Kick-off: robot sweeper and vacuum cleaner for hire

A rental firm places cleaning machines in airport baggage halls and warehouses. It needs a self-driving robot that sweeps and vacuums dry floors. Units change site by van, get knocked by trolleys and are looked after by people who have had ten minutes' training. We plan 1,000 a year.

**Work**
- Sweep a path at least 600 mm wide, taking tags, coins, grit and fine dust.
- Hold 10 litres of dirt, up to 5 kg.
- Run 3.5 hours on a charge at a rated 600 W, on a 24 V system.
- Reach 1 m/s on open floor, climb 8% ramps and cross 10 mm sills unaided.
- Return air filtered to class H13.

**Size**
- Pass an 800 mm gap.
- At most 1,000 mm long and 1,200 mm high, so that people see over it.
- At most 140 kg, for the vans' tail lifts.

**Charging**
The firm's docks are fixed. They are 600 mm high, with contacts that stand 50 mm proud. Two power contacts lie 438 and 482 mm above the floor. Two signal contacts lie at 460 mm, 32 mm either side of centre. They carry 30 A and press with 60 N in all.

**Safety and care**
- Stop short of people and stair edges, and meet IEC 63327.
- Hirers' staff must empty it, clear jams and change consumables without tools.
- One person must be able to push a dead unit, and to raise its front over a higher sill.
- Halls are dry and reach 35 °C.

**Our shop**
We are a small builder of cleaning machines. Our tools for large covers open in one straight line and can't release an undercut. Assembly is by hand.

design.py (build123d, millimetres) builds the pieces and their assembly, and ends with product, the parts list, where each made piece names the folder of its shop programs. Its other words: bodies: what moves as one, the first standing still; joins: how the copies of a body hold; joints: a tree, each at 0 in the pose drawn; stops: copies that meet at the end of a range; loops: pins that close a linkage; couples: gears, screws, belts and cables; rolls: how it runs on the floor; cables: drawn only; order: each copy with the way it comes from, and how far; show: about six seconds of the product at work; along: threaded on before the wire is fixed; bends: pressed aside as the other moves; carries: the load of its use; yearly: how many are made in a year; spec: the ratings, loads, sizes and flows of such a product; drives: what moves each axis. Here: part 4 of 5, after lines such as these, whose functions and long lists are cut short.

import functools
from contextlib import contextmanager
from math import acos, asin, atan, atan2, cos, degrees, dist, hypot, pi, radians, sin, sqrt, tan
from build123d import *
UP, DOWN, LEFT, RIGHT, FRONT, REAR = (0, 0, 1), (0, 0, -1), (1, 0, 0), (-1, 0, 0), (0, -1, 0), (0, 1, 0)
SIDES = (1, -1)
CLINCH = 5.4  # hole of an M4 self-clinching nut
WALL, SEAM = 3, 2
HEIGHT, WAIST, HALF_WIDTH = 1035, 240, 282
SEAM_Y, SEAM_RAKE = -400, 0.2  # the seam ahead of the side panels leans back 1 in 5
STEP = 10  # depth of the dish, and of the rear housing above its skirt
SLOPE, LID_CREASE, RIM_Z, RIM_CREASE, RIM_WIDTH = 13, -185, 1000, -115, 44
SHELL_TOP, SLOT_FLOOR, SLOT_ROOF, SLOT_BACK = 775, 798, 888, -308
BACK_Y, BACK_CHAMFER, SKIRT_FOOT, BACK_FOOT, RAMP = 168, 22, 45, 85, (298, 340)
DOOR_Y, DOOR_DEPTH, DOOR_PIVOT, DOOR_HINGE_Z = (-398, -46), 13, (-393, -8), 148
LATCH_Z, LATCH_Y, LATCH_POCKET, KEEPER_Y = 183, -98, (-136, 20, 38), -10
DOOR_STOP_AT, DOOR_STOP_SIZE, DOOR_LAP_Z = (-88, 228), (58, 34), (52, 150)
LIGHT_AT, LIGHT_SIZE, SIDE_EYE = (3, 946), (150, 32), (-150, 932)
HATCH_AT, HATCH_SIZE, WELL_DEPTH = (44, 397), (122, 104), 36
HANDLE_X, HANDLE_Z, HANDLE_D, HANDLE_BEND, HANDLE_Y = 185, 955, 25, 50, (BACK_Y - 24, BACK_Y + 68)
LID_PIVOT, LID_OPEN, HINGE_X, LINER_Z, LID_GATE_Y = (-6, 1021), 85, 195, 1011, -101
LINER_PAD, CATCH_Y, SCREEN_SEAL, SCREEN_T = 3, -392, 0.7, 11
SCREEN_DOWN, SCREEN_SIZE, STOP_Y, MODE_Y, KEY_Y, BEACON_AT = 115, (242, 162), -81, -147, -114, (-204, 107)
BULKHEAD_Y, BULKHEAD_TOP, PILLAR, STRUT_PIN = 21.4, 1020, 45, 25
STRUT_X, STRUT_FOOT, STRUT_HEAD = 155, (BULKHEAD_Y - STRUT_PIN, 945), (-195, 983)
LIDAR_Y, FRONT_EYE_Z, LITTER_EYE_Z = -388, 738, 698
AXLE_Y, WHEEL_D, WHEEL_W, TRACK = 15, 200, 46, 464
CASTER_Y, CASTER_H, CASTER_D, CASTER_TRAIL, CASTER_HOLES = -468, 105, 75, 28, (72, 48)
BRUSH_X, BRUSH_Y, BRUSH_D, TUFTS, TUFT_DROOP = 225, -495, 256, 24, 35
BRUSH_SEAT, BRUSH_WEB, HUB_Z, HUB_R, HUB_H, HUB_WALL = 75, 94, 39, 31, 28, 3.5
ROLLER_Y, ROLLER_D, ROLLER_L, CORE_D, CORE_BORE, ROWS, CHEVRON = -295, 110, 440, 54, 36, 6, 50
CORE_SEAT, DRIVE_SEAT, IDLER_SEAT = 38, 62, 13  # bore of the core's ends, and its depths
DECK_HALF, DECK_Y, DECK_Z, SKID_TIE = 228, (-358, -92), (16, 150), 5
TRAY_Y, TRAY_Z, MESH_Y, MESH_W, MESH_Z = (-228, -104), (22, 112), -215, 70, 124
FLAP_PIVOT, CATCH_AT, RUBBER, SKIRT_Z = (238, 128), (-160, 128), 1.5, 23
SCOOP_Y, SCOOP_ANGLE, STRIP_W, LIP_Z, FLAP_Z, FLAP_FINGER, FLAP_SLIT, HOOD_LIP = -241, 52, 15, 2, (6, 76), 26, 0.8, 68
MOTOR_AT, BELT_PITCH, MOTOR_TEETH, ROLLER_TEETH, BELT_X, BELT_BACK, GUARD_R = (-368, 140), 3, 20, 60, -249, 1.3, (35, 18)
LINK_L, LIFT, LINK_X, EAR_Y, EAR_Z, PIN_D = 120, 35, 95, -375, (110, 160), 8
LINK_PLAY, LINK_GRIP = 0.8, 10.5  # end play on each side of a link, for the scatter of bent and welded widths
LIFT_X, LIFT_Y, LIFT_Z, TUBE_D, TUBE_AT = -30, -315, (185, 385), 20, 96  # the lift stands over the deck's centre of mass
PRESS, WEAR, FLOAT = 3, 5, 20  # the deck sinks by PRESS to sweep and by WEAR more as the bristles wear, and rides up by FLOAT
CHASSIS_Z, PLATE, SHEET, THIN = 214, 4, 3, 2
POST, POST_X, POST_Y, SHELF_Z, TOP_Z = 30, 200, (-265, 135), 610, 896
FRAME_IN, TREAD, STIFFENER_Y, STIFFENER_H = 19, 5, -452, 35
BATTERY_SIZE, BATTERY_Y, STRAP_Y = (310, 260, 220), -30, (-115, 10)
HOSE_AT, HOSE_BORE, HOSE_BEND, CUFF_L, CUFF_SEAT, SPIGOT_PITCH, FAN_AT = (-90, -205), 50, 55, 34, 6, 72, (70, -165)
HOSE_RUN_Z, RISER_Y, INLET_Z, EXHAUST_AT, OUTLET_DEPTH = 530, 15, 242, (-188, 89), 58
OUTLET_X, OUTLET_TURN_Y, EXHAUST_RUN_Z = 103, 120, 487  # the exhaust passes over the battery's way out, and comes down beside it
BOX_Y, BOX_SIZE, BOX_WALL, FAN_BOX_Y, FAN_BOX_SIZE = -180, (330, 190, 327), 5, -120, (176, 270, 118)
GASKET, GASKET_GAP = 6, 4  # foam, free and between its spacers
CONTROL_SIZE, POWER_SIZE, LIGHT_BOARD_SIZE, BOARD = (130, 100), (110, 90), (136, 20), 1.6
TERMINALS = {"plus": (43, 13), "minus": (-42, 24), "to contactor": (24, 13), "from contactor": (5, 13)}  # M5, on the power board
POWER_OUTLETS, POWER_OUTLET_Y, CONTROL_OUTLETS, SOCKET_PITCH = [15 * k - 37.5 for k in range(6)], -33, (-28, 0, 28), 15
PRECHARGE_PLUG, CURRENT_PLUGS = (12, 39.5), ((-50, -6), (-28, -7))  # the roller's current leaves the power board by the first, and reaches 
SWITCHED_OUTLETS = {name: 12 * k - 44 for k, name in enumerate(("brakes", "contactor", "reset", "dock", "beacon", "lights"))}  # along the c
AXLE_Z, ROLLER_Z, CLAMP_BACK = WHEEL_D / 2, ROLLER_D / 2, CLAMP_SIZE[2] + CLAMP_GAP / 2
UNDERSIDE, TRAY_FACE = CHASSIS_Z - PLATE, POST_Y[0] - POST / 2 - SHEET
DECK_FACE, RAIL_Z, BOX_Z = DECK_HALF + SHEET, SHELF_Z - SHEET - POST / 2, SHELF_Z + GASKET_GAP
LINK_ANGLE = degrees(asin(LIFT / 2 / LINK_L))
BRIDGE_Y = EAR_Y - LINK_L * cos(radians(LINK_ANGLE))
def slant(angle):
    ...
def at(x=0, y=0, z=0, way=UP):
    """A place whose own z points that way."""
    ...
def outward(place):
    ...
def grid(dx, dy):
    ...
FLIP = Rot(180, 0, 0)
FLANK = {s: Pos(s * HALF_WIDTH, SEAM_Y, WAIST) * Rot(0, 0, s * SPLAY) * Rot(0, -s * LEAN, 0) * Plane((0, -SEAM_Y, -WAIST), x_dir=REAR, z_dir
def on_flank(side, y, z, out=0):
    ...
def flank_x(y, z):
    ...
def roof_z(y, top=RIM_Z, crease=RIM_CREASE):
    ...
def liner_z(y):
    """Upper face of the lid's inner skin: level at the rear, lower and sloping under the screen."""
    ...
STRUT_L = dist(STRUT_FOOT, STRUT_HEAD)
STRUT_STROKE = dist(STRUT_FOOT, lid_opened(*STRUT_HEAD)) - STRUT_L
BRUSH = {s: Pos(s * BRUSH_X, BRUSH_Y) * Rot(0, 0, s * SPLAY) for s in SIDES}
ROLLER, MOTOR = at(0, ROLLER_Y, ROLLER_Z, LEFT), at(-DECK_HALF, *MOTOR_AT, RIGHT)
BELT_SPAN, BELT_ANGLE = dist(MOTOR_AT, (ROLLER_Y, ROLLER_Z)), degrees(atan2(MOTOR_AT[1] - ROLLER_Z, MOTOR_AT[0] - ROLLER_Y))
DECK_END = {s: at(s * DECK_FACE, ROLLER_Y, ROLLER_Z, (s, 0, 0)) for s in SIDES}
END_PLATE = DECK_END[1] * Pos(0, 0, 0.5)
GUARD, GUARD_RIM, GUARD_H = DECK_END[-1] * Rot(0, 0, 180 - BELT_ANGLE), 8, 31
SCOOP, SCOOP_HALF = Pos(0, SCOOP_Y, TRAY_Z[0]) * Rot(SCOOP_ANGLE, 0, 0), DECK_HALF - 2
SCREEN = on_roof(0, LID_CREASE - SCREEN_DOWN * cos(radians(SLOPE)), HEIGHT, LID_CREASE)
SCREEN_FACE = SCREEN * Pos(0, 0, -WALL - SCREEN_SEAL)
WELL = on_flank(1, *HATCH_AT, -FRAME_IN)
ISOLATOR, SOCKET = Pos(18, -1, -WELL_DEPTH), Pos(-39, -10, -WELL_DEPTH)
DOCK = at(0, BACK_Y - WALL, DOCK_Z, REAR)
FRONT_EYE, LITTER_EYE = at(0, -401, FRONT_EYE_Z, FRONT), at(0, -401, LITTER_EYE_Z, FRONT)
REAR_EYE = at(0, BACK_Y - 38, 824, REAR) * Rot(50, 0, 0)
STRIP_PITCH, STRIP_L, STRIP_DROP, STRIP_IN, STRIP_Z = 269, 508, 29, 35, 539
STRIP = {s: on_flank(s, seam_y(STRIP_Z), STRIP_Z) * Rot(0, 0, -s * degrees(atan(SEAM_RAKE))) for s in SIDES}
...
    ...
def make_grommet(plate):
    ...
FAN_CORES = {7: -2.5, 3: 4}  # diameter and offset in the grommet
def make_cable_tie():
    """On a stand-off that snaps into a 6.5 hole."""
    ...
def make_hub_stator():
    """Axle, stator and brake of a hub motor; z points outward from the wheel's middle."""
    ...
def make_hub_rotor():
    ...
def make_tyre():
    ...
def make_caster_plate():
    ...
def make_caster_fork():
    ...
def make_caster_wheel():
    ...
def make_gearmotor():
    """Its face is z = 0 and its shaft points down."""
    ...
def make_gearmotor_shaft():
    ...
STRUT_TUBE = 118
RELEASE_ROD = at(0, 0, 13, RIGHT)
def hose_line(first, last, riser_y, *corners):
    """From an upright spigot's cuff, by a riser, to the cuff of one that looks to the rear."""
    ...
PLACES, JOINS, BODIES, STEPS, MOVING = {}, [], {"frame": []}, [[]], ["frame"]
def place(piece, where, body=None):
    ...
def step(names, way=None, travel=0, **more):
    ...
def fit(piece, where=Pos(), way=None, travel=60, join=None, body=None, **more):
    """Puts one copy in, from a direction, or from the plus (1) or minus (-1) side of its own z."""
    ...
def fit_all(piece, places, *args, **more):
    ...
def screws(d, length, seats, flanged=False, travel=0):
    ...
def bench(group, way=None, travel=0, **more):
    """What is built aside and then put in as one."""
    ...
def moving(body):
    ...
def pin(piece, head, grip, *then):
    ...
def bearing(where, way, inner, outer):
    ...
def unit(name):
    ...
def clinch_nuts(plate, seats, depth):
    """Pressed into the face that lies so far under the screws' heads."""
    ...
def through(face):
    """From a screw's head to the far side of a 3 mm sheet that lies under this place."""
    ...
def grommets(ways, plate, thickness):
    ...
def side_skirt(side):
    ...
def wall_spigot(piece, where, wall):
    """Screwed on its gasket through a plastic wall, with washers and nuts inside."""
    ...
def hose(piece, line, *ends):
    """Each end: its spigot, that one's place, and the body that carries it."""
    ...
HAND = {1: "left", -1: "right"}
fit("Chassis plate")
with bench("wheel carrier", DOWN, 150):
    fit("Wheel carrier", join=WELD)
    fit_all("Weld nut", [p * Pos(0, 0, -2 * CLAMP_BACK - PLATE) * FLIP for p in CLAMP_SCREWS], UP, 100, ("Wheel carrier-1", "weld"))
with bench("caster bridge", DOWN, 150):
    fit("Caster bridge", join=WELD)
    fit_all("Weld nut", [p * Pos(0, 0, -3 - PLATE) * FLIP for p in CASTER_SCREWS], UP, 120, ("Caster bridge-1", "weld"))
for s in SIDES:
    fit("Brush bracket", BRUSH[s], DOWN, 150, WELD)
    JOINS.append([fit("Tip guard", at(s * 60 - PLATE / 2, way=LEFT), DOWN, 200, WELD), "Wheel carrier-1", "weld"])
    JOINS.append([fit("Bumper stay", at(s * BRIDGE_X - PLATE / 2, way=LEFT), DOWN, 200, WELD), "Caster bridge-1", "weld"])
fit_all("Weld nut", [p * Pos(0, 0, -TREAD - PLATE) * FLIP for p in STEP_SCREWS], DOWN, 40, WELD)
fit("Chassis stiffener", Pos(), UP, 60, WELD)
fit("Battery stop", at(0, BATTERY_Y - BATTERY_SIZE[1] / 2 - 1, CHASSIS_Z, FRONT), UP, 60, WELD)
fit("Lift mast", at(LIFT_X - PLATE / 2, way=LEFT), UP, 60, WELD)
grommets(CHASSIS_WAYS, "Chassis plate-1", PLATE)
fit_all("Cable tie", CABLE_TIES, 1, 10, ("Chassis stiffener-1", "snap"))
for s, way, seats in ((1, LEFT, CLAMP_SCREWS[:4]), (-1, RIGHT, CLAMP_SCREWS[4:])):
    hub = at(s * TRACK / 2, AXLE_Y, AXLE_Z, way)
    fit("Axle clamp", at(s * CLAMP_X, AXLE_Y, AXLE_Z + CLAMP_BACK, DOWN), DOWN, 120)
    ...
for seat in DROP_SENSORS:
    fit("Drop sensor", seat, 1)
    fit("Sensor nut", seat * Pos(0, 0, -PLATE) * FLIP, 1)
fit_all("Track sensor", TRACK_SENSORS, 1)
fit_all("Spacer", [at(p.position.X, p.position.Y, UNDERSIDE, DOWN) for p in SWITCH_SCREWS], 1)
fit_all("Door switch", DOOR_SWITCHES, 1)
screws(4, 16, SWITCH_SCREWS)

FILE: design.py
step([place("Brake release base", RELEASE), place("Brake release knob", RELEASE * RELEASE_ROD, "brake release")], path=[(0, 0, -4), (90, 0, 0), (0, 0, -60)])
screws(4, 6, UNDER_CHASSIS_SCREWS)
fit("Spigot", EXHAUST_SPIGOT, 1)
screws(4, 6, [EXHAUST_SPIGOT * p for p in SPIGOT_SCREWS])
for s in SIDES:
    near = lambda seats: [p for p in seats if p.position.X * s > 0]
    with bench(f"{HAND[s]} uprights", UP, 300):
        fit("Rail", at(s * POST_X, POST_Y[0] + POST / 2, RAIL_Z, REAR))
        for seat, way in zip(near(SHELF_SCREWS), (FRONT, REAR)):
            fit("Slot nut", seat * Pos(0, 0, -SHEET), way, 70)
        for y, way in zip(POST_Y, (FRONT, REAR)):
            fit("Upright", Pos(s * POST_X, y, CHASSIS_Z), way)
        for seat, way in zip(near(TRAY_SCREWS)[::-1] + near(SENSOR_SCREWS), (DOWN, DOWN, UP)):
            fit("Slot nut", seat * Pos(0, 0, -SHEET), way, 360)
        fit_all("Wide washer M8", near(RAIL_SCREWS), 1, 10)  # they bridge the slot
        screws(8, 50, [p * Pos(0, 0, 2) for p in near(RAIL_SCREWS)])
screws(8, 25, POST_FEET)

HOUSING = ROLLER * Pos(0, 0, -DECK_FACE - 5)
SHAFT = HOUSING * Pos(0, 0, HOUSING_L - SHAFT_L)
PULLEY_FACE = SHAFT * Pos(0, 0, -DRAW)
with bench("deck", DOWN, 220), moving("deck"):
    fit("Deck hood")
    clinch_nuts("Deck hood-1", FLAP_SCREWS, RUBBER + 2 * THIN)
    clinch_nuts("Deck hood-1", [DECK_SPIGOT * p for p in SPIGOT_SCREWS], WALL + THIN)
    with bench("deck baffle", LEFT, 480):
        fit("Deck baffle", join=("Deck hood-1", "weld"))
        fit_all("Mesh guide", [Pos(0, MESH_Y + s * (MESH_W / 2 + 6.5), MESH_Z) for s in SIDES], UP, 20, ("Deck baffle-1", "weld"))
    with bench("deck floor", DOWN, 60):
        fit("Deck floor", join=("Deck hood-1", "weld"))
        fit("Scoop plate", SCOOP, FRONT, 30, ("Deck floor-1", "weld"))
    for s, x in zip(SIDES, (DECK_HALF, -DECK_FACE)):
        with bench(f"{HAND[s]} deck side", (s, 0, 0), 60):
            wall = fit(f"{HAND[s].title()} deck side", at(x, way=LEFT), join=("Deck hood-1", "weld"))
            clinch_nuts(wall, DECK_NUTS[s], through(DECK_END[s]))
        JOINS += [[wall, "Deck floor-1", "weld"], [wall, "Scoop plate-1", "weld"]]
    fit_all("Deck ear", [at(s * (LINK_X + 1.5 * PLATE + LINK_PLAY) - PLATE / 2, way=LEFT) for s in SIDES], FRONT, 60, ("Deck hood-1", "weld"))
    fit("Lift lug", at(LIFT_X - PLATE / 2, way=LEFT), UP, 60, ("Deck hood-1", "weld"))
    fit("Scoop", SCOOP, path=[(0, -24, 3), (0, 0, -60)])
    fit("Flap strip", SCOOP * Pos(0, STRIP_W / 2, RUBBER), path=[(0, -24, 3), (0, 0, -60)])
    screws(4, 8, SCOOP_SCREWS, travel=160)
    fit_all("Blanking plug", HOOD_PORTS, 1, 10, ("Deck hood-1", "snap"))
    with bench("roller drive", RIGHT, 110):
        fit("Bearing housing", HOUSING)
        rings = [bearing(HOUSING * Pos(0, 0, -DRAW), RIGHT, "roller drive", "deck")]
        fit("Bearing spacer", HOUSING * Pos(0, 0, BEARING[2] - DRAW), LEFT, 30, body="roller drive")
        rings.append(bearing(HOUSING * Pos(0, 0, HOUSING_L - BEARING[2]), LEFT, "roller drive", "deck"))
        fit("Drive shaft", SHAFT, LEFT, 80, body="roller drive")
        JOINS += [join for inner, outer in rings for join in ([inner, "Drive shaft-1", "press"], [outer, "Bearing housing-1", "press"])]
    screws(4, 10, HOUSING_SCREWS)
    step([place("Roller motor", MOTOR), place("Roller motor rotor", MOTOR, "roller rotor")], path=[(4, 0, 0), (0, -70, 4)])
    screws(4, 8, MOTOR_SCREWS)  # tightened once the belt is taut
    with moving("roller drive"):
        fit("Roller pulley", PULLEY_FACE * Pos(0, 0, PULLEY_W / 2), RIGHT, 40)
        fit("End washer", PULLEY_FACE * FLIP, RIGHT, 20)
        screws(4, 8, [PULLEY_FACE * FLIP * Pos(0, 0, 1.5)])
    fit("Motor pulley", at(BELT_X, *MOTOR_AT, RIGHT), RIGHT, 40, ("Roller motor rotor-1", "glue"), "roller rotor")  # retaining compound; the flat drives
    fit("Roller belt", ROLLER * Pos(0, 0, BELT_X) * Rot(0, 0, BELT_ANGLE), in_place="threaded")  # over the flange, with the motor slid in
    fit("Belt guard", GUARD, 1)
    screws(4, 35, [GUARD * p for p in GUARD_SCREWS])
    side_skirt(-1)
    fit("Front flap", at(0, DECK_Y[0], 0, FRONT), 1)
    fit("Flap strip", at(0, DECK_Y[0] - RUBBER, FLAP_SCREWS[0].position.Z, FRONT), 1)
    screws(4, 10, FLAP_SCREWS)
    fit("Spigot", DECK_SPIGOT, 1)
    screws(4, 8, [DECK_SPIGOT * p for p in SPIGOT_SCREWS])

LINKS = {"lower links": (SIDES, EAR_Z[0]), "left upper link": ((1,), EAR_Z[1]), "right upper link": ((-1,), EAR_Z[1])}
for name, (sides, z) in LINKS.items():
    middle = at(0, BRIDGE_Y, z + LIFT / 2, LEFT) * Rot(0, 0, -LINK_ANGLE)
    with bench(name, DOWN if sides == SIDES else FRONT, 220), moving(name):
        weld = (fit("Torque tube", middle * Pos(TUBE_AT, 0)), "weld") if sides == SIDES else None
        for s in sides:
            bar = fit("Lift link", middle * Pos(0, 0, s * (LINK_X + PLATE / 2) - PLATE / 2), weld and (s, 0, 0), 20, weld)
            fit_all("Link bush", [at(s * LINK_X, y, h, (-s, 0, 0)) for y, h in ((BRIDGE_Y, z + LIFT / 2), (EAR_Y, z))], 1, 12, (bar, "press"))
    for s in sides:
        pin("Link pin", at(s * (LINK_X + PLATE + 0.2), BRIDGE_Y, z + LIFT / 2, (s, 0, 0)), LINK_GRIP)
        with moving("deck"):
            pin("Link pin", at(s * (LINK_X - 1.1), EAR_Y, z, (-s, 0, 0)), LINK_GRIP)
step([place("Lift actuator", Pos(LIFT_X, LIFT_Y, LIFT_Z[1]), "actuator"), place("Lift actuator rod", Pos(LIFT_X, LIFT_Y, LIFT_Z[0]), "actuator rod")], path=[(0, 34, 0), (0, 0, 250)])
pin("Actuator pin", at(LIFT_X + 10.1, LIFT_Y, LIFT_Z[1], LEFT), 20.3)
with moving("actuator rod"):
    pin("Actuator pin", at(LIFT_X + 10.1, LIFT_Y, LIFT_Z[0], LEFT), 20.3)
CASTER = Pos(0, CASTER_Y)
step([place("Caster plate", CASTER), place("Caster fork", CASTER, "caster fork"), place("Caster wheel", CASTER * at(0, CASTER_TRAIL, CASTER_D / 2, LEFT), "caster wheel")], DOWN, 120)
screws(8, 16, CASTER_SCREWS)

with bench("diffuser", path=[(0, 0, -12), (0, 120, 0)]):
    fit("Diffuser")
    fit("Diffuser pad", GRILLE_FACE * Pos(0, 0, THIN), UP, 140, ("Diffuser-1", "glue"))
screws(4, 6, DIFFUSER_SCREWS)

fit("Battery", Pos(0, BATTERY_Y, CHASSIS_Z), REAR, 340)
fit("Foot step", Pos(), UP)
screws(8, 16, STEP_SCREWS)
for y in STRAP_Y:
    with bench(f"battery strap {y}", UP, 260):
        strap = fit("Battery strap", Pos(0, y, CHASSIS_Z))
        fit_all("Strap pad", [Pos(s * (BATTERY_SIZE[0] / 2 - 19), y, CHASSIS_Z + BATTERY_SIZE[2] - 1) for s in SIDES], DOWN, 230, (strap, "glue"))
screws(4, 8, STRAP_SCREWS)
unit("Main fuse")
unit("Floor sensor")

FAN = Pos(*FAN_AT, SHELF_Z - SHEET - 6)
with bench("shelf", UP, 450):
    clinch_nuts(fit("Shelf"), SHELF_NUTS, through(Pos(0, 0, SHELF_Z)))
    grommets(SHELF_WAYS, "Shelf-1", SHEET)
    fit("Fan seal", FAN * Pos(0, 0, -3), DOWN, 60, ("Shelf-1", "glue"))
    fit_all("Fan mount", [p * Pos(0, 0, -SHEET) for p in FAN_MOUNTS], DOWN)
    screws(4, 8, FAN_MOUNTS)
    step([place("Vacuum fan", FAN), place("Fan impeller", FAN, "impeller")], DOWN, 60)
    screws(4, 8, [p * Pos(0, 0, -SHEET - 18) * FLIP for p in FAN_MOUNTS])
    fit("Fan box gasket", FAN_BOX * Pos(0, 0, -GASKET_GAP), DOWN, 140, ("Shelf-1", "glue"))
    fit_all("Gasket spacer", [at(p.position.X, p.position.Y, SHELF_Z - SHEET, DOWN) for p in FAN_BOX_SCREWS], 1, 10)
    with bench("fan box", DOWN, 140):
        fit("Fan box", FAN_BOX)
        fit("Fan box liner", FAN_BOX * Pos(0, 0, FAN_BOX_SIZE[2] - 10), UP, 130, ("Fan box-1", "glue"))
        fit("Sealing grommet", FAN_BOX * FAN_LEAD, 1, 15, ("Fan box-1", "snap"))
        wall_spigot("Spigot", OUTLET_SPIGOT, WALL)
    screws(4, 12, FAN_BOX_SCREWS)
    for name in ON_SHELF:
        unit(name)
screws(6, 10, SHELF_SCREWS)
fit("Floor gasket", Pos(0, BOX_Y, SHELF_Z), UP, 480, ("Shelf-1", "glue"))
fit_all("Gasket spacer", [Pos(p.position.X, p.position.Y + BOX_Y, SHELF_Z) for p in BOX_FLOOR_SCREWS], UP, 480)
with bench("dust box", UP, 480):
    fit("Dust box", BOX)
    wall_spigot("Bag inlet", INLET, BOX_WALL)
fit_all("End washer", BOX_SCREWS, UP, 480)
screws(4, 16, [p * Pos(0, 0, 1.5) for p in BOX_SCREWS])
# The air goes from the deck into the top of the bag, down through filter and fan, and out by the diffuser behind the right wheel
SUCTION_LINE = hose_line(DECK_SPIGOT, INLET, RISER_Y, (HOSE_AT[1], HOSE_RUN_Z), (RISER_Y, HOSE_RUN_Z))
EXHAUST_LINE = hose_line(EXHAUST_SPIGOT, OUTLET_SPIGOT, OUTLET_TURN_Y, (EXHAUST_AT[1], EXHAUST_RUN_Z))
hose("Suction hose", SUCTION_LINE, ("Spigot-2", DECK_SPIGOT, "deck"), ("Bag inlet-1", INLET, "frame"))
hose("Exhaust hose", EXHAUST_LINE, ("Spigot-1", EXHAUST_SPIGOT, "frame"), ("Spigot-3", OUTLET_SPIGOT, "frame"))

with bench("electronics", path=[(0, -11, 0), (0, 0, 680)]):
    clinch_nuts(fit("Electronics tray"), TRAY_NUTS, 3 + SHEET)
    grommets([TRAY_WAY], "Electronics tray-1", SHEET)
    for name, where, size in (("Control board", CONTROL, CONTROL_SIZE), ("Power board", POWER, POWER_SIZE)):
        fit_all("Standoff", [where * p * Pos(0, 0, -10) for p in board_holes(size)], -1, 15, ("Electronics tray-1", "press"))
        fit(name, where, 1)
        screws(3, 6, [where * p * Pos(0, 0, BOARD) for p in board_holes(size)])
screws(6, 10, TRAY_SCREWS)
for name in ON_TRAY:
    unit(name)

for s in SIDES:
    with bench(f"{HAND[s]} frame", (s, 0, 0), 150):
        side = fit(f"{HAND[s].title()} frame", FLANK[s])
        clinch_nuts(side, PANEL_SCREWS[s] + BACK_SCREWS[s] + [DOOR_STOP_SCREWS[s]] + [WELL * p for p in WELL_SCREWS if s > 0], through(on_flank(s, 0, 0, -FRAME_IN)))
        clinch_nuts(side, [p for p in FRAME_HEADS if p.position.X * s > 0], PLATE + SHEET)
        eye = on_flank(s, *SIDE_EYE, -FRAME_IN)
        fit("Colour camera", eye, 1)
        screws(3, 6, [eye * p for p in MODULE_SCREWS])
        fit("Door stop", DOOR_STOP_SCREWS[s], 1, 20)
        screws(4, 12, [DOOR_STOP_SCREWS[s]])
screws(4, 8, FRAME_FEET)
with bench("hatch well", outward(WELL), 120):
    fit("Hatch well", WELL)
    step([place("Isolator", WELL * ISOLATOR), place("Isolator knob", WELL * ISOLATOR, "isolator knob")], outward(WELL), 100)
    screws(4, 16, [WELL * ISOLATOR * p * Pos(0, 0, 8) for p in grid(55, 55)])
    fit_all("Nut M4", [WELL * ISOLATOR * p * Pos(0, 0, -WALL) * FLIP for p in grid(55, 55)], 1, 15)
    fit("Charging socket", WELL * SOCKET, 1, 80)
    fit("Socket nut", WELL * SOCKET * Pos(0, 0, -WALL) * FLIP, 1)
screws(4, 8, [WELL * p for p in WELL_SCREWS])

with bench("top plate", UP, 160):
    fit("Top plate")
    grommets([TOP_WAY], "Top plate-1", PLATE)
    with bench("rear camera", DOWN, 60):
        clinch_nuts(fit("Rear camera bracket"), REAR_EYE_SCREWS, PLATE + SHEET)
        fit("Depth camera", REAR_EYE, 1)
        screws(3, 6, [REAR_EYE * p for p in CAMERA_SCREWS])
    screws(4, 10, REAR_EYE_SCREWS)
    fit_all("Head bracket", HEAD_BRACKETS, UP)
    screws(4, 8, HEAD_FEET)

with bench("handle plate", UP, 100):
    fit("Handle plate")
    fit_all("Clinch nut M6", [p * Pos(0, 0, -WALL - SHEET) * FLIP for p in HANDLE_SEATS], 1, 40, ("Handle plate-1", "press"))
screws(8, 25, POST_HEADS)
screws(4, 10, FRAME_HEADS)
with bench("front sensors", FRONT, 300):
    fit("Sensor bracket")
    grommets([LIDAR_WAY], "Sensor bracket-1", SHEET)
    fit("Lidar", Pos(0, LIDAR_Y, SHELL_TOP), UP)
    screws(4, 8, LIDAR_SCREWS)
    fit("Depth camera", FRONT_EYE, 1)
    screws(3, 6, [FRONT_EYE * p for p in CAMERA_SCREWS])
    fit_all("Spacer", [LITTER_EYE * Pos(p.position.X, 0) for p in MODULE_SCREWS], 1)
    fit("Colour camera", LITTER_EYE * Pos(0, 0, 10), 1)
    screws(3, 16, [LITTER_EYE * p for p in MODULE_SCREWS])
screws(6, 10, SENSOR_SCREWS)

with bench("front shell", path=[(0, -28, 29), (0, -300, 0)]):  # in service it comes straight forward, and its edges spring 0.4 aside
    fit("Front shell")
    for s in SIDES:
        fit("Seam strip", STRIP[s] * Pos(0, -s * STRIP_DROP), -1, 60, ("Front shell-1", "glue"))
with bench("brow", UP, 260):
    fit("Tub")
    fit_all("Rivet nut", [p * Pos(0, 0, -WALL) for p in BROW_HOLES + PANEL_TOP_SCREWS], 1, 20, ("Tub-1", "crimp"))
    fit("Sensor brow", Pos(), FRONT, 260)
    screws(4, 12, BROW_SCREWS)
    fit("Strike plate", STRIKE, 1, 20)
    fit_all("Countersunk screw M4x12", [STRIKE * p for p in STRIKE_SCREWS], 1, 16)
screws(4, 8, TUB_SCREWS, flanged=True)
for s in SIDES:
    with bench(f"{HAND[s]} panel", outward(FLANK[s]), 120):
        panel = fit(f"{HAND[s].title()} panel", FLANK[s])
        discs = fit_all("Lap disc", [p * Pos(0, 0, -WALL) for p in BACK_SCREWS[s]], -1, 60, (panel, "glue"))
        fit("Spacer", BACK_SCREWS[s][0] * Pos(0, 0, -FRAME_IN), -1, 60, (discs[0], "glue"))
        fit("Long spacer", PANEL_SCREWS[s][2] * Pos(0, 0, -FRAME_IN), -1, 60, (panel, "glue"))
        lens = on_flank(s, *LIGHT_AT)
        fit("Status lens", lens, -1, 60, (panel, "glue"))
        fit("Light board", lens * Pos(0, 0, -12 - BOARD) * Rot(0, 0, 90 - 90 * s), -1)
        screws(2.9, 9.5, [lens * p * Pos(0, 0, BOARD) for p in LENS_SEATS])
    screws(4, 25, PANEL_SCREWS[s], flanged=True)
screws(4, 12, PANEL_TOP_SCREWS)

# Bag and filter are changed from above, without a tool
with bench("filter cassette", UP, 480):
    fit("Exhaust filter", BOX * Pos(0, 0, BOX_WALL))
    fit("Filter gasket", BOX * Pos(0, 0, BOX_WALL), DOWN, 20, ("Exhaust filter-1", "glue"))
fit("Bag rest", BOX, UP, 480)
fit_all("Thumb screw", FILTER_SCREWS, UP, 480)
fit("Dust bag", BOX, path=[(0, -12, 0), (0, 0, 480)], join=("Bag inlet-1", "press"))
with bench("dust cover", UP, 180), moving("dust cover"):
    fit("Dust cover", BOX * Pos(0, 0, BOX_SIZE[2] - 25))
    fit("Cover gasket", BOX * Pos(0, 0, BOX_SIZE[2] - 1), DOWN, 40, ("Dust cover-1", "glue"))  # drawn as the vacuum squeezes it

STRUT_TILT = Rot(degrees(atan2(STRUT_FOOT[0] - STRUT_HEAD[0], STRUT_HEAD[1] - STRUT_FOOT[1])), 0, 0)
MAGNET_H = (liner_z(CATCH_Y) - WALL - roof_z(CATCH_Y)) * cos(radians(SLOPE)) - SHEET - LINER_PAD
UNDER_LID = [(0, -30, 0), (0, 0, -150)]
with bench("head", UP, 160):
    fit("Bulkhead")
    fit_all("Bulkhead gusset", [at(s * HINGE_X - PLATE / 2, way=LEFT) for s in SIDES], REAR, 60, ("Bulkhead-1", "weld"))
    fit_all("Pillar", [at(p.position.X, BULKHEAD_Y, p.position.Z, FRONT) for p in TONGUE_SCREWS], 1)
    fit("Loom plate", BULKHEAD_LOOM, 1, 60, ("Bulkhead-1", "glue"))
    with bench("beacon", UP, 60):
        fit("Rear top")
        step([place(name, at(*BEACON_AT, HEIGHT)) for name in ("Beacon base", "Beacon lens")], UP, 30)
        JOINS.append(["Beacon lens-1", "Beacon base-1", "press"])
        fit("Panel nut", at(*BEACON_AT, HEIGHT - WALL, DOWN), 1)
    screws(3.5, 13, TOP_SCREWS)
    screws(4, 12, TONGUE_SCREWS)
    fit("Strut bracket", STRUT_SEATS[0], 1)
    screws(4, 8, [STRUT_SEATS[0] * p for p in STRUT_SCREWS])
    for hinge in LID_HINGES:
        step([place("Lid hinge arm", hinge), place("Lid hinge plate", hinge, "lid")], FRONT, 120)
    screws(4, 6, [h * p for h in LID_HINGES for p in HINGE_FOOT_SCREWS])
    with bench("lid", UP, 200), moving("lid"):
        fit("Lid")
        fit("Screen gasket", SCREEN * Pos(0, 0, -WALL), -1, 80, ("Lid-1", "glue"))
        fit("Touchscreen", SCREEN_FACE, -1, 80, ("Screen gasket-1", "glue"))
        fit("Stop disc", at(0, STOP_Y, HEIGHT), UP)
        step([place("Stop switch", at(0, STOP_Y, HEIGHT + 1)), place("Stop button", at(0, STOP_Y, HEIGHT + 1), "stop button")], UP, 50)
        fit("Mode button", at(0, MODE_Y, HEIGHT), UP)
        fit_all("Panel nut", [at(0, y, HEIGHT - WALL, DOWN) for y in (STOP_Y, MODE_Y)], 1)
        with bench("lid liner", DOWN, 120):
            fit("Lid liner")
            fit("Key switch", at(0, KEY_Y, LINER_Z - 25, DOWN), 1)
            fit("Panel nut", at(0, KEY_Y, LINER_Z - 25 + WALL), 1)
            fit("Loom plate", LID_LOOM, 1, 60, ("Lid liner-1", "glue"))
            fit("Lid magnet", STRIKE * Pos(0, 0, SHEET), -1, 30, ("Lid liner-1", "glue"))
        screws(3.5, 13, LINER_SCREWS)
        fit("Strut bracket", STRUT_SEATS[1], 1)
        screws(3.5, 13, LID_STRUT_SCREWS)
        step([place("Gas strut tube", Pos(STRUT_X, *STRUT_HEAD) * STRUT_TILT * FLIP, "strut tube"), place("Gas strut rod", Pos(STRUT_X, *STRUT_FOOT) * STRUT_TILT, "strut rod")], DOWN, 100)
        pin("Clevis pin", at(STRUT_X + 6.5, *STRUT_HEAD, LEFT), 10)
    with moving("lid"):
        screws(3.5, 13, LID_HINGE_SCREWS)
    pin("Clevis pin", at(STRUT_X + 6.5, *STRUT_FOOT, LEFT), 10, *UNDER_LID)
screws(4, 8, HEAD_SCREWS, travel=160)

with bench("rear housing", REAR, 360):
    fit("Rear housing")
    for s in SIDES:
        fit("Keeper pocket", on_flank(s, DOOR_Y[1] + SEAM, LATCH_Z), -1, 60, ("Rear housing-1", "glue"))
        fit("Door lap", on_flank(s, DOOR_Y[1] + SEAM, sum(DOOR_LAP_Z) / 2), -1, 60, ("Rear housing-1", "glue"))
        keeper = on_flank(s, KEEPER_Y, LATCH_Z, -STEP)
        fit("Latch keeper", keeper, 1, 30)
        fit("Thin nut M4", keeper * Pos(0, 0, -2.5) * FLIP, 1, 20)
    with bench("dock contacts", FRONT, 320):
        fit("Dock plate", DOCK)
        for name, places, pitch in (("Power contact", LONG_CONTACTS, 90), ("Signal contact", SHORT_CONTACTS, 30)):
            for k, where in enumerate(places):
                with bench(f"{name.lower()} {k + 1}", REAR, 30):
                    strip = fit(name, DOCK * where)
                    fit_all("Contact stud", [DOCK * where * p * Pos(0, 0, SHEET) * FLIP for p in grid(pitch, 0)], REAR, 20, (strip, "press"))
        fit_all("Nut M4", [DOCK * p * Pos(0, 0, -6) * FLIP for p in CONTACT_STUDS], 1, 15)
        for name, depth in (("Ring terminal", 9.2), ("Thin nut M4", 10)):  # between two nuts, so that no plastic lies in the contact's clamp
            fit_all(name, [DOCK * CONTACT_STUDS[k] * Pos(0, 0, -depth) * FLIP for k in WIRED_STUDS], 1, 15)
    screws(4, 16, DOCK_SCREWS)
    fit_all("Nut M4", [p * Pos(0, 0, -WALL - 6) * FLIP for p in DOCK_SCREWS], 1, 15)
for s in SIDES:
    screws(4, 25, BACK_SCREWS[s][:1], flanged=True)
    screws(4, 16, BACK_SCREWS[s][1:], flanged=True)
with bench("handle", REAR, 100):
    fit("Handle", Pos(0, HANDLE_Y[0], HANDLE_Z))
    fit_all("Handle foot", HANDLE_FEET, FRONT, 40, ("Handle-1", "weld"))
screws(6, 16, [foot * p for foot in HANDLE_FEET for p in HANDLE_SCREWS])

IDLER = ROLLER * Pos(0, 0, ROLLER_L / 2 - BEARING[2])
with bench("roller", LEFT, 540), moving("roller"):
    fit("Roller core", ROLLER)
    fit("Drive plug", ROLLER * Pos(0, 0, DRIVE_SEAT - ROLLER_L / 2) * FLIP, RIGHT, 80, ("Roller core-1", "glue"))
    fit("Idler plug", IDLER * Pos(0, 0, -5), LEFT, 30, ("Roller core-1", "glue"))
    inner, outer = bearing(IDLER, LEFT, "idler cap", "roller")
    JOINS.append([outer, "Idler plug-1", "press"])
    fit("Idler cap", IDLER, LEFT, 30, (inner, "press"), "idler cap")
    for k in range(ROWS):
        row = ROLLER * Rot(0, 0, k * 360 / ROWS)
        fit("Roller bristle row", row, Plane(row * Rot(0, 0, CHEVRON / 2)).x_dir, 80, ("Roller core-1", "press"))
with bench("end plate", LEFT, 80), moving("end plate"):
    fit("End plate", END_PLATE)
    side_skirt(1)
    step([place("End plate hinge base", FLAP_HINGE, "deck"), place("End plate hinge leaf", FLAP_HINGE)], LEFT, 30)
    screws(4, 6, [FLAP_HINGE * p for p in END_PLATE_SCREWS])
with moving("deck"):
    screws(4, 8, [FLAP_HINGE * p for p in FLAP_HINGE_SCREWS])
    fit("Mesh magnet", at(DECK_FACE, MESH_Y, MESH_Z + 13, LEFT), 1, 20, ("Left deck side-1", "glue"))
with bench("filter mesh", LEFT, 540), moving("filter mesh"):
    fit("Mesh frame", Pos(0, MESH_Y, MESH_Z))
    fit("Filter mesh", Pos(0, MESH_Y, MESH_Z + THIN), UP, 30, ("Mesh frame-1", "glue"))
fit("Debris tray", TRAY, LEFT, 540, body="debris tray")
with moving("deck"):
    step([place("Tray catch base", CATCH), place("Tray catch tongue", CATCH, "tray catch")], LEFT, 40)
    screws(3, 6, [CATCH * p for p in CATCH_SCREWS])

for s in SIDES:
    hand, latch = HAND[s], on_flank(s, LATCH_Y, LATCH_Z, -STEP)
    with bench(f"{hand} door", outward(FLANK[s]), 100), moving(f"{hand} door"):
        fit(f"{hand.title()} door", FLANK[s])
        step([place("Door hinge post", DOOR_HINGE[s], "frame"), place("Door hinge leaf", DOOR_HINGE[s])], outward(FLANK[s]) * -1, 40)
        screws(3.5, 9.5, [DOOR_HINGE[s] * p for p in DOOR_LEAF_SCREWS])
        step([place("Latch base", latch), place("Latch lever", latch, f"{hand} latch")], outward(FLANK[s]), 30)
        screws(3, 10, [latch * p for p in LATCH_SCREWS])
        fit("Door magnet", on_flank(s, DOOR_SWITCHES[0].position.Y, UNDERSIDE - SWITCH_DROP - 6.5, -WALL) * FLIP, 1, 20, (f"{hand.title()} door-1", "glue"))
    screws(4, 10, [DOOR_HINGE[s] * p for p in DOOR_POST_SCREWS])
with bench("bumper", FRONT, 220):
    fit("Bumper")
    for k, (x, y) in enumerate(BUMPER_BOSSES):
        boss = fit(("Front boss", "Corner boss")[k % 2], Pos(x, y, CHASSIS_Z), DOWN, 200, ("Bumper-1", "glue"))
        fit("Insert", at(x, y, CHASSIS_Z, DOWN), DOWN, 200, (boss, "press"))  # sunk in hot
    fit("Contact edge", Pos(), FRONT, 200, ("Bumper-1", "glue"))
screws(5, 12, BUMPER_SCREWS)
for s in SIDES:
    hand, hub = HAND[s], BRUSH[s] * Pos(0, 0, HUB_Z)
    with moving(f"{hand} side brush"):
        with bench(f"{hand} side brush", DOWN, 80):
            bowl = fit("Brush hub", hub)
            fit_all("Side brush tuft", [hub * p for p in TUFT_SEATS], 1, 12, (bowl, "stake"))
        fit("End washer", hub * FLIP, 1, 10)
        fit("Short thumb screw", hub * FLIP * Pos(0, 0, 1.5), 1, 16)
HATCH_PIVOT = on_flank(1, HATCH_AT[0], HATCH_AT[1] + HATCH_SIZE[1] / 2 - 8.5, -STEP - 6)
fit("Hatch latch", WELL * Pos(0, -(HATCH_SIZE[1] + 3) / 2, WALL) * Rot(1, 0, 0) * Pos(0, 0, -5.2), path=[(0, 0, 3), tuple(outward(WELL) * 60)], join=("Hatch well-1", "glue"))
with bench("power hatch", path=[(0, 0, -2.2), tuple(outward(WELL) * 60)]):
    fit("Power hatch", on_flank(1, *HATCH_AT, -STEP), body="power hatch")
    fit("Hatch striker", on_flank(1, HATCH_AT[0], HATCH_AT[1] - HATCH_SIZE[1] / 2 + 8, -STEP - WALL), -1, 20, ("Power hatch-1", "glue"), "power hatch")
    step([place("Hatch hinge base", HATCH_PIVOT), place("Hatch hinge leaf", HATCH_PIVOT, "power hatch")], outward(WELL) * -1, 30)
JOINS += [["Hatch hinge leaf-1", "Power hatch-1", "glue"], ["Hatch hinge base-1", "Hatch well-1", "glue"]]


def copies(name, piece):
    return [where * piece for where in PLACES[name]]


# ================================================================ Joints
def joint(name, kind, on, moves, where, axis, span=None, **more):
    where = where.position if isinstance(where, Location) else where
    return {"name": name, "type": kind, "on": on, "moves": moves, "at": tuple(where), "axis": tuple(axis), **({"range": span} if span else {}), **more}


DOOR_OPEN = {"left latch": 30, "left door": 90}
TRAY_OUT = {**DOOR_OPEN, "tray catch": 90, "debris tray": 520}
JOINTS = [
    *(joint(f"{HAND[s]} wheel", "hinge", "frame", f"{HAND[s]} wheel", (s * TRACK / 2, AXLE_Y, AXLE_Z), LEFT) for s in SIDES),
    joint("caster swivel", "hinge", "frame", "caster fork", (0, CASTER_Y, CASTER_H - 16), UP),
    joint("caster wheel", "hinge", "caster fork", "caster wheel", (0, CASTER_Y + CASTER_TRAIL, CASTER_D / 2), LEFT),
    *(joint(f"{HAND[s]} side brush", "hinge", "frame", f"{HAND[s]} side brush", (s * BRUSH_X, BRUSH_Y, BRUSH_SEAT + 10), (0, 0, -s)) for s in SIDES),
    *(joint(name, "hinge", "frame", name, (sides[0] * (LINK_X + 2), BRIDGE_Y, z + LIFT / 2), LEFT) for name, (sides, z) in LINKS.items()),
    joint("deck pivot", "hinge", "lower links", "deck", (LINK_X + 2, EAR_Y, EAR_Z[0]), LEFT),
    # The deck hangs by the upper end of its lug's slot, and a sill lifts it
    joint("deck float", "turn-slide", "deck", "actuator rod", (LIFT_X, LIFT_Y, LIFT_Z[0]), DOWN, [0, FLOAT], about=LEFT, after={"deck lift": 0}, holds_by="load"),
    # At 0 new bristles just touch; to sweep, the deck sinks until the power board's shunt shows the roller's working current
    joint("deck lift", "slide", "actuator rod", "actuator", (LIFT_X, LIFT_Y, LIFT_Z[0] + 75), DOWN, [-PRESS - WEAR, LIFT], after={"deck float.slide": 0}),
    joint("roller", "hinge", "deck", "roller drive", HOUSING * Pos(0, 0, HOUSING_L / 2), LEFT),
    joint("roller motor", "hinge", "deck", "roller rotor", MOTOR * Pos(0, 0, -5), LEFT),
    joint("roller pull", "slide", "roller drive", "roller", SHAFT * Pos(0, 0, SHAFT_L + 10), LEFT, [0, 520], comes_out=True, after={**TRAY_OUT, "end plate": 90}),
    joint("roller idler", "hinge", "roller", "idler cap", IDLER * Pos(0, 0, 4), LEFT),
    joint("end plate", "hinge", "deck", "end plate", FLAP_HINGE, FRONT, [0, 90], after=TRAY_OUT, holds_by=["End plate hinge base-1", "End plate hinge leaf-1"]),
    joint("tray catch", "hinge", "deck", "tray catch", CATCH * Pos(0, 0, 6), LEFT, [0, 90], holds_by=["Tray catch base-1", "Tray catch tongue-1"]),
    joint("debris tray", "slide", "deck", "debris tray", (0, sum(TRAY_Y) / 2, TRAY_Z[0]), LEFT, [0, 520], comes_out=True, after={**DOOR_OPEN, "tray catch": 90}),
    joint("filter mesh", "slide", "deck", "filter mesh", (0, MESH_Y, MESH_Z), LEFT, [0, 520], comes_out=True, after=DOOR_OPEN, holds_by=["Mesh magnet-1", "Mesh frame-1"]),
    joint("fan", "hinge", "frame", "impeller", FAN * Pos(0, 0, -47), UP),
    joint("lid", "hinge", "frame", "lid", LID_HINGES[0], RIGHT, [0, LID_OPEN], holds_by=["Lid hinge arm-1", "Lid hinge plate-1"]),
    joint("strut pivot", "hinge", "frame", "strut rod", (STRUT_X, *STRUT_FOOT), LEFT),
    joint("strut", "slide", "strut rod", "strut tube", Pos(STRUT_X, *STRUT_FOOT) * STRUT_TILT * Pos(0, 0, STRUT_L - STRUT_TUBE + 3), outward(STRUT_TILT), [0, STRUT_STROKE]),
    joint("stop button", "slide", "lid", "stop button", (0, STOP_Y, HEIGHT), DOWN, [0, 5], holds_by=["Stop switch-1", "Stop button-1"]),
    joint("dust cover", "slide", "frame", "dust cover", BOX * Pos(0, 0, BOX_SIZE[2]), UP, [0, 120], comes_out=True, lifts_off=True, after={"lid": LID_OPEN}),
    *(joint(f"{HAND[s]} door", "hinge", "frame", f"{HAND[s]} door", DOOR_HINGE[s], Plane(FLANK[s]).y_dir * -1, [0, 90], after={f"{HAND[s]} latch": 30}, holds_by="hand") for s in SIDES),
    *(joint(f"{HAND[s]} latch", "hinge", f"{HAND[s]} door", f"{HAND[s]} latch", on_flank(s, LATCH_Y, LATCH_Z, 6 - STEP), Plane(FLANK[s]).y_dir * -1, [0, 30], holds_by=[f"Latch base-{k}", f"Latch lever-{k}"])
      for k, s in enumerate(SIDES, 1)),
    joint("power hatch", "hinge", "frame", "power hatch", HATCH_PIVOT, Plane(FLANK[1]).x_dir * -1, [0, 94], holds_by=["Hatch hinge base-1", "Hatch hinge leaf-1"]),
    joint("isolator", "hinge", "frame", "isolator knob", WELL * ISOLATOR, outward(WELL), [0, 90], holds_by=["Isolator-1", "Isolator knob-1"]),
    joint("brake release", "slide", "frame", "brake release", RELEASE * RELEASE_ROD, RIGHT, [0, RELEASE_PULL], after={"right latch": 30, "right door": 90}, holds_by=["Brake release base-1", "Brake release knob-1"]),
]
LOOPS = [
    *({"between": [name, "deck"], "at": (sides[0] * (LINK_X + 2), EAR_Y, z), "axis": LEFT} for name, (sides, z) in list(LINKS.items())[1:]),
    {"between": ["actuator", "frame"], "at": (LIFT_X, LIFT_Y, LIFT_Z[1]), "axis": LEFT},
    {"between": ["strut tube", "lid"], "at": (STRUT_X, *STRUT_HEAD), "axis": LEFT},
]


# ================================================================ Cables
def socket(name, k, side, out):
    """A socket of a bought box, and a point straight out from it."""
    where, size = UNITS[name]
    return [(where * Pos(k * SOCKET_PITCH, side * (size[1] / 2 + v), 14)).position for v in (-2, out)]


def lead(where, x, y, out, z=BOARD):
    """A plug on a board or a stud, and a point straight above it."""
    return [(where * Pos(x, y, z + v)).position for v in (0, out)]


def terminal(name, out):
    return lead(POWER, *TERMINALS[name], out, BOARD + 6.5)


def switched(name, out, aside=1):
    return lead(CONTROL, SWITCHED_OUTLETS[name] + aside, 43, out)


def cable(d, colour, start, *corners, end=(), body="frame", carried=0, bend=3.3):
    """Straight runs with round corners, of a radius of bend diameters; so many of its first points move with the body."""
    points = [Vector(p) for p in (*start, *corners, *reversed(end))]
    ways = [(b - a).normalized() for a, b in zip(points, points[1:])]
    backs = [0, *(bend * d * slant(a.get_angle(b) / 2) + 0.5 for a, b in zip(ways, ways[1:])), 0]
    room = [min(1, 0.98 * (points[k + 1] - points[k]).length / max(backs[k] + backs[k + 1], 1)) for k in range(len(ways))]
    through = [(points[0], ways[0])]
    for k in range(1, len(ways)):
        back = backs[k] * min(room[k - 1:k + 1])
        through += [(points[k] - ways[k - 1] * back, ways[k - 1]), (points[k] + ways[k] * back, ways[k])]
    through.append((points[-1], ways[-1]))
    return {"d": d, "finish": f"{colour} rubber", "through": [[body if k < carried else "frame", tuple(p), tuple(way)] for k, (p, way) in enumerate(through)]}


def in_lid(d, start, *corners):
    return cable(d, "black", start, *corners, end=[LOOM_HEAD, LOOM_HEAD + (0, 0, 14)], body="lid", carried=99)


LOOM_HEAD, LOOM_FOOT = LID_LOOM.position + (0, 0, 2), Vector(20, -375, 592)
STUDS = [(WELL * ISOLATOR * Pos(p.position.X, 5, -45)).position for p in grid(26, 0)]
OUTLET = {name: (POWER, x, POWER_OUTLET_Y + 3) for name, x in zip(("roller", "brushes", "wheels", "fan", "converter", "logic"), POWER_OUTLETS)}
FAN_HOLE = (FAN_BOX * FAN_LEAD).position
BATTERY_BACK, BATTERY_SIDE = BATTERY_Y + BATTERY_SIZE[1] / 2, BATTERY_SIZE[0] / 2

# Rails: the battery (25.6 V, 100 Ah) feeds the power board through the 80 A fuse and the isolator, in 10 mm2.
#   Motors, 25.6 V, 35 A at full load, behind the 100 A contactor: wheel driver (30 A fuse, 4 mm2), fan (25 A, 4 mm2), roller motor (15 A, 1.5 mm2), the control board's bridges (7.5 A, 1 mm2).
#     A 20 A Schottky diode across the contactor gives the wheels' braking current (20 A and 90 J at most) back to the battery, so the open rail stays under 30 V.
#     A contact of the safety relay precharges the rail through 10 ohm, and the control board closes the contactor only at 85% of the battery's voltage.
#     A rail that is still up 2 s after a trip means a welded contactor: the control board gives no reset, and has the BMS switch off.
#   Logic, 25.6 V, 5 A fuse: control board and safety relay. 12 V, 10 A, from the converter: computer and router; lidar, floor sensor, screen and, from the screen's lead, the mode button's ring through the computer. 5 V, 2 A, its USB: five cameras.
#   Charge, 29.2 V, 30 A, in 6 mm2 to the battery's own fused charge port: from the socket directly, from the dock contacts through the two-pole dock relay. The control board closes that relay
#   only while the dock answers on the signal contacts and the socket's pilot is open, so the bare contacts are dead at all other times. The pilot also bars driving.
#   The battery's BMS gives its state of charge on CAN. One pole of the key asks the computer to shut down; the other goes to the BMS, which then switches every rail off.
# Hub motors, with encoders and spring brakes: wheel driver, one cable each; the brakes' 24 V joins them there from the control board, through a contact of the safety relay.
#   Without power, the knob behind the right door lifts both brakes by Bowden cables. While it is out that door can't shut, so the drives stay off.
# Side brush motors and the lift, with encoders and potentiometer: the control board's three bridges, one cable each. The right brush's bridge runs in reverse, so both brushes sweep inward.
# Roller motor and fan: their own drivers; speed and Hall lines run beside their cables to the control board.
#   A shunt and amplifier on the power board give that board the roller's current, at 0.2 V an ampere, for brush depth and jams.
# Stop button (both contacts, by the lid loom), contact edge, the floor sensor's stop field and both door switches: safety relay, whose four contacts drop the contactor, open the precharge,
#   let the brakes close and work the wheel driver's stop input. Its three signal outputs tell the control board of the button, the doors, and the edge or field.
#   That board's reset line mutes edge and field, and nothing else, for 3 s, in which the robot backs off at 0.1 m/s.
# Drop sensors (two ahead of the caster, one ahead of each tyre and one behind it), status lights, beacon, and the lid loom's mode button and key: control board, which is on CAN with the computer and the wheel driver.
#   Stopping from 1.2 m/s takes 0.5 m, so that speed is for floor that lidar and depth camera have seen whole and free. Elsewhere it is 0.4 m/s, which stops in 80 of the drop sensors' 103 mm,
#   and the stop field reaches 0.2 m further than the stop takes. It is off only at the creep of 0.05 m/s, which stops in 5 of the contact edge's 7 mm.
#   Down a ramp the limit is 0.3 m/s, and for the first 0.5 m after reversing, in which the caster swings round, 0.2 m/s.
# Long runs are tied to the frame every 150 mm; only the two ties above the moving loops are drawn
CABLES = [
    # Supply
    cable(7, "red", [(115, 60, 443)], (115, -150, 443), (125, -215, 443), (125, -215, 242)),
    cable(7, "red", [(95, -215, 242)], (95, -215, 425), (172, -170, 452), end=[STUDS[1], STUDS[1] + (0, 0, 55)]),
    cable(7, "red", [STUDS[0], STUDS[0] + (0, 0, 70)], (5, -100, 466), (5, -190, 448), (5, -335, 448), end=terminal("plus", 38)),
    cable(7, "black", [(-115, 60, 443)], (-115, -20, 443), (-5, -150, 448), (-5, -322, 448), (-110, -322, 448), end=terminal("minus", 25)),
    *(cable(7, "red", terminal(name, 62), (-125 + s * 15, -360, 240), end=socket("Contactor", s, -1, 24)) for s, name in zip(SIDES, ("to contactor", "from contactor"))),
    *(cable(5, colour, lead(WELL * SOCKET, 0, s * 5, -21, -24), (176, -45, 386 + s * 5), (BATTERY_SIDE, -45, 386 + s * 5)) for s, colour in zip(SIDES, ("red", "black"))),
    # The dock's leads hang in loops, 0.6 m long, and are plugged into the relay before the rear housing is slid on
    *(cable(d, colour, lead(DOCK * CONTACT_STUDS[k], 0, 0, y - BACK_Y + 16, -13), (-25, y, 300), (x, y, 300), (x, y, 550), end=socket("Dock relay", pole, -1, -37 - x - 45))
      for k, (d, colour, x, y, pole) in zip(WIRED_STUDS, ((5, "red", -112, 134, 1), (5, "black", -104, 128, 0), (3, "grey", -98, 143, -1), (3, "grey", -98, 139, -1)))),
    *(cable(5, colour, socket("Dock relay", pole, 1, x - 5), (x, 148, 593), (x, 148, 395), (x, BATTERY_BACK, 395)) for colour, pole, x in (("red", 1, 58), ("black", 0, 66))),
    cable(7, "black", lead(*OUTLET["wheels"], 92), (50, -384, 447), end=socket("Wheel driver", -3, -1, 24)),
    cable(5, "black", lead(*OUTLET["brushes"], 104), (-60, -396, 420), (50, -396, 420), end=lead(CONTROL, -50, -15.2, 70)),
    cable(4, "black", lead(*OUTLET["logic"], 36), (-40, -328, 410), (30, -328, 410), end=lead(CONTROL, -50, -11, 36)),
    cable(4, "black", lead(*OUTLET["converter"], 52), (-228, -344, 365), (-228, -344, 660), (-228, -45, 660), (45, -45, 660), (45, 6, 660), end=socket("Converter", -1, 1, 17)),
    cable(4, "black", socket("Converter", 0, 1, 17), (60, 6, 668), (60, -45, 668), (-228, -45, 668), (-228, -297, 668), end=socket("Computer", -4, 1, 93)),
    cable(3, "black", socket("Converter", 1, 1, 0)[:1], end=socket("Router", 1, -1, 0)[:1]),
    # Drives
    *(cable(7, "black", [(s * (TRACK / 2 - 76), AXLE_Y, AXLE_Z)], (117 + s * 5, AXLE_Y, AXLE_Z), (117 + s * 5, 93 - s * 4, AXLE_Z), (176 - s * 4, 93 - s * 4, AXLE_Z), (176 - s * 4, 93 - s * 4, 230),
            (176 - s * 4, -362 + s * 5, 230), (176 - s * 4, -362 + s * 5, 447), (110 - s * 15, -362 + s * 5, 447), end=socket("Wheel driver", 1 - s, -1, 24)) for s in SIDES),
    *(cable(5, "grey", [(s * (BRUSH_X - 17), BRUSH_Y, 182)], (s * 156, BRUSH_Y, 182), (s * 156, -425, 182), (s * 156, -425, 300), (120 - s * 20, -440, 352), end=lead(CONTROL, x + 1.5, -43, 80))
      for s, x in zip(SIDES, CONTROL_OUTLETS)),
    cable(5, "grey", [(LIFT_X + 38, LIFT_Y - 18, 295)], (LIFT_X + 38, -450, 295), (143, -450, 330), end=lead(CONTROL, CONTROL_OUTLETS[2] + 1.5, -43, 80), body="actuator", carried=1),
    *(cable(d, colour, [(x, MOTOR_AT[0] - 24, MOTOR_AT[1])], (x, -505, 120), (x - 45, -505, 140), (x - 21, -425, 165), (x - 21, -425, z), *on, end=end, body="deck", carried=1)
      for d, colour, x, z, on, end in ((6, "black", -127, 365, [], lead(*OUTLET["roller"], 60)), (3, "grey", -121, 320, [(173, -470, 377)], lead(CONTROL, 58, -17.5, 100)))),
    *(cable(d, colour, [(FAN_AT[0] + 29.7, FAN_AT[1] - 29.7, 530 + dx)], FAN_HOLE + (dx, 0, 48 + dx), FAN_HOLE + (dx, 0, -27 - dx), (x, FAN_HOLE.Y, 457), (x, -372, 457), end=end)
      for (d, dx), (colour, x, end) in zip(FAN_CORES.items(), (("black", -2, lead(*OUTLET["fan"], 80)), ("grey", 5, lead(CONTROL, 58, -31.5, 80))))),
    cable(2, "green", [(INLET * Pos(x, 0, CUFF_SEAT + 12)).position for x in (-27.8, -50)], (-POST_X, 80, 720), SHELF_SCREWS[3].position + (0, 0, 3)),  # bonds the hose against static
    *(cable(5, "black", [(RELEASE * Pos(x, s * 5, 13)).position for x in (32, 100)], (30, RELEASE.position.Y - s * 5, AXLE_Z + 10),
            end=[(s * x, AXLE_Y - 6.5, AXLE_Z) for x in (TRACK / 2 - 76, 110)], bend=10) for s in SIDES),  # Bowden cables of the brake release
    # Control and stop circuit
    cable(3, "grey", lead(CONTROL, 58, 23.5, 24), (110, -318, 456), end=socket("Wheel driver", 1, -1, 15)),
    cable(3, "grey", socket("Wheel driver", -3, 1, 22), end=socket("Computer", 4, 1, 15)),
    cable(3, "black", lead(*OUTLET["logic"], 44), (-40, -336, 418), (45, -336, 418), (45, -336, 320), (115, -336, 320), end=socket("Safety relay", 0, 1, 12)),
    cable(3, "grey", switched("brakes", 44), (100, -336, 326), end=socket("Safety relay", -1, 1, 18)),
    cable(4, "yellow", socket("Safety relay", 1, 1, 26), (196, -302, 333), (196, -302, 456), end=socket("Wheel driver", 3, -1, 15)),
    cable(3, "yellow", switched("contactor", 58), (85, -350, 246), end=socket("Safety relay", -2, -1, 16)),
    cable(3, "yellow", socket("Safety relay", -2, 1, 18), (38, -300, 325), (38, -300, 420), (-64, -300, 420), (-64, -300, 326), end=socket("Contactor", 0, 1, 20)),
    cable(3, "yellow", [(flank_x(SEAM_Y, 55) - 0.6, -425, 55)], (273, -425, 55), (273, -425, 196), (142, -425, 196), (142, -425, 256), (145, -360, 246), end=socket("Safety relay", 2, -1, 16)),
    *(cable(3, "grey", [(s * 250, 141, 204)], (s * 257, 141, 204), (s * 257, 141, z), *on, (x, y, z), (x, y, 438), end=lead(CONTROL, 43.7 + s * 1.2, 43, -292 - y))
      for s, x, y, z, on in ((1, 236, -343, 224, [(236, 141, 224)]), (-1, 242, -348, 230, [(-230, 160, 230), (242, 160, 230)]))),  # the drop sensors behind the tyres
    *(cable(3, "grey", [(s * 66, -536.3, 220.3)], (s * 90, -510, 220.3), (s * 90, -468, 220.3), (s * 90, -468, 438), end=lead(CONTROL, 33.7 + s * 1.2, 43, 110)) for s in SIDES),
    *(cable(3, colour, [(s * 235, where.position.Y, where.position.Z - 6)], (s * 220, where.position.Y, where.position.Z - 6), (s * 195, where.position.Y, 204), (s * x, where.position.Y, 204),
            (s * x, -394, 204), (s * x, -418, 196), (s * x, -418, z), *on, end=end)
      for s, sensor, switch in zip(SIDES, TRACK_SENSORS, DOOR_SWITCHES)
      for colour, where, x, z, on, end in (("grey", sensor, 147, 438, [], lead(CONTROL, 38.7 + s * 1.2, 43, 100)), ("yellow", switch, 152, 262, [(122.5 + s * 7.5, -400, 246)] if s > 0 else [(-40, -430, 262), (115, -400, 246)],
                                                                                                              socket("Safety relay", (1 + s) // 2, -1, 16)))),
    cable(3, "yellow", socket("Floor sensor", 3, 1, 14), (45, -463, 285), (70, -380, 285), (70, -356, 246), end=socket("Safety relay", -3, -1, 16)),
    cable(4, "red", lead(POWER, *PRECHARGE_PLUG, 16), (-40, -308, 434), (32, -308, 434), (32, -308, 333), end=socket("Safety relay", -3, 1, 26)),  # precharge
    cable(3, "grey", lead(POWER, *CURRENT_PLUGS[0], 116), end=lead(CONTROL, *CURRENT_PLUGS[1], 116)),  # the roller's current
    cable(3, "yellow", switched("reset", 66), (100, -358, 246), end=socket("Safety relay", -1, -1, 16)),
    cable(3, "grey", lead(CONTROL, 20, 2.5, 50), (115, -342, 328), end=socket("Safety relay", 0, 1, 20)),
    cable(4, "grey", socket("Dock relay", -1, 1, 140), (170, 80, 565), (228, 80, 565), (228, -400, 565), (108, -400, 565), end=switched("dock", 108)),  # its coil
    cable(3, "grey", [p - (0, 0, 4) for p in socket("Dock relay", -1, 1, 138)], (168, 80, 561), (228, 80, 561), (228, -362, 561), (57, -362, 561), end=lead(CONTROL, -58, 28, 70)),  # the signal contacts' line, to the pilots' plug
    cable(3, "grey", lead(WELL * SOCKET, 6, 0, -12, -24), (186, -40, 420), (228, -150, 420), (228, -408, 420), (57, -408, 420), end=lead(CONTROL, -58, 25, 90)),  # the socket's pilot
    cable(3, "grey", [(BATTERY_SIDE, -70, 412)], (234, -70, 412), (234, -340, 428), end=lead(CONTROL, 50, 33, 48)),  # the battery's CAN
    cable(4, "grey", [(*BEACON_AT, HEIGHT - 18)], (*BEACON_AT, 975), (-163, 79, 935), (-163, 79, 860), (-167, 119, 660), (-167, 119, 592), (-174, -250, 592), (-174, -350, 592), (120, -350, 592),
          end=switched("beacon", 58)),
    *(cable(4, "grey", [on_flank(s, LIGHT_AT[0], z, -10).position for z in (LIGHT_AT[1] - 8, 912)], (s * 238, 106, 912), (s * 150, 106, 915), (s * 100, 70, 915), (s * 100, 70, 700), (s * 234, 20, 690), (s * 234, -345, 690),
            (132 + s, -345, 620), end=switched("lights", 53, 1 + s)) for s in SIDES),
    # Lid loom, in a braided sleeve, and its ends
    cable(9, "black", [LOOM_HEAD], (-142, -90, 978), (-92, -66, 962), (-92, -62, 910), (-156, -60, 910), (-156, -16, 945), (-156, 73, 945), (-156, 73, 850), (-158, 113, 670), (-158, 113, 570), (-162, -230, 592),
          (-162, -375, 592), LOOM_FOOT, body="lid", carried=2),
    in_lid(4, [(SCREEN * Pos(-100, 73, -11)).position, (-100, -190, 1020)]),
    in_lid(3, [(-9.5, STOP_Y, 1018)], (-40, STOP_Y, 1018), (-68, -68, 1022)),
    in_lid(3, [(-9.5, MODE_Y, 1018)], (-60, MODE_Y, 1018)),
    in_lid(3, [(0, KEY_Y, LINER_Z - 1)], (0, KEY_Y, 1024)),
    cable(4, "black", [LOOM_FOOT], (45, -375, 592), (45, -330, 612), end=socket("Computer", 3, 1, 37)),
    cable(3, "yellow", [LOOM_FOOT], (205, -375, 592), (205, -375, 326), end=socket("Safety relay", 2, 1, 18)),
    cable(3, "grey", [LOOM_FOOT], (238, -375, 592), (238, -80, 402), (BATTERY_SIDE, -80, 402)),  # the key, to the BMS
    cable(3, "grey", [LOOM_FOOT], (190, -375, 592), (190, -375, 399), end=lead(CONTROL, 58, 3.7, 40)),
    # Sensors, network and sound
    cable(5, "blue", [(0, LIDAR_Y + 41, SHELL_TOP + 18)], (0, -328, SHELL_TOP + 18), (0, -328, 720), end=socket("Computer", 2, 1, 90)),
    cable(4, "black", [(-45, -413, FRONT_EYE_Z)], (-75, -413, FRONT_EYE_Z), (-80, -330, 715), end=socket("Computer", 1, 1, 100)),
    cable(4, "black", [(-15, -417, LITTER_EYE_Z)], (-95, -417, LITTER_EYE_Z), end=socket("Computer", 0, 1, 123)),
    *(cable(4, "black", [on_flank(s, SIDE_EYE[0] - v, SIDE_EYE[1], 6 - FRAME_IN).position for v in (15, 42)], (s * 233, -205, 905), (s * 233, -205, 712), (s * 233, -297, 712),
            end=socket("Computer", k, 1, 137)) for s, k in zip(SIDES, (-1, -2))),
    cable(4, "black", [(REAR_EYE * Pos(v, 0, 12)).position for v in (45, 125)], (-228, 60, 676), (-228, -297, 676), end=socket("Computer", -3, 1, 101)),
    cable(5, "blue", socket("Router", 0, 1, 18), (60, 115, 682), (-100, 60, 690), (-238, 50, 652), (-238, -330, 652), (-238, -330, 447), (-155, -330, 447), end=socket("Computer", -4, -1, 18)),
    cable(3, "grey", socket("Speaker", 0, 1, 20), (-85, 155, 560), (-230, 155, 560), (-230, -320, 560), (-230, -320, 453), (-140, -320, 453), end=socket("Computer", -3, -1, 12)),
    cable(4, "black", socket("Floor sensor", -3, 1, 14), (-45, -463, 290), (-50, -407, 450), end=socket("Computer", 3, -1, 15)),
]

if __name__ == "__main__":
    assembly = Compound(children=[
        *copies("Chassis plate", make_chassis_plate()),  # Chassis plate
        *copies("Wheel carrier", make_wheel_carrier()),  # Wheel carrier
        *copies("Weld nut", make_weld_nut()),  # Weld nut
        *copies("Caster bridge", make_caster_bridge()),  # Caster bridge
        *copies("Brush bracket", make_brush_bracket()),  # Brush bracket
        *copies("Clinch nut", stack((CLINCH, -0.9, 0), (7.9, 0, 2), bore=4)),  # Clinch nut
        *copies("Tip guard", make_tip_guard()),  # Tip guard
        *copies("Chassis stiffener", make_chassis_stiffener()),  # Chassis stiffener
        *copies("Battery stop", make_battery_stop()),  # Battery stop
        *copies("Lift mast", make_lift_mast()),  # Lift mast
        *copies("Grommet 4 mm", make_grommet(PLATE)),  # Grommet 4 mm
        *copies("Cable tie", make_cable_tie()),  # Cable tie
        *copies("Caster plate", make_caster_plate()),  # Caster plate
        *copies("Caster fork", make_caster_fork()),  # Caster fork
        *copies("Caster wheel", make_caster_wheel()),  # Caster wheel
        *copies("Axle clamp", make_axle_clamp()),  # Axle clamp
        *copies("Hub motor stator", make_hub_stator()),  # Hub motor stator
        *copies("Hub motor rotor", make_hub_rotor()),  # Hub motor rotor
        *copies("Drive tyre", make_tyre()),  # Drive tyre
        *copies("Side brush gearmotor", make_gearmotor()),  # Side brush gearmotor
        *copies("Side brush shaft", make_gearmotor_shaft()),  # Side brush shaft
        *copies("Drop sensor", stack((18, -12, 0), (22, 0, 25))),  # Drop sensor
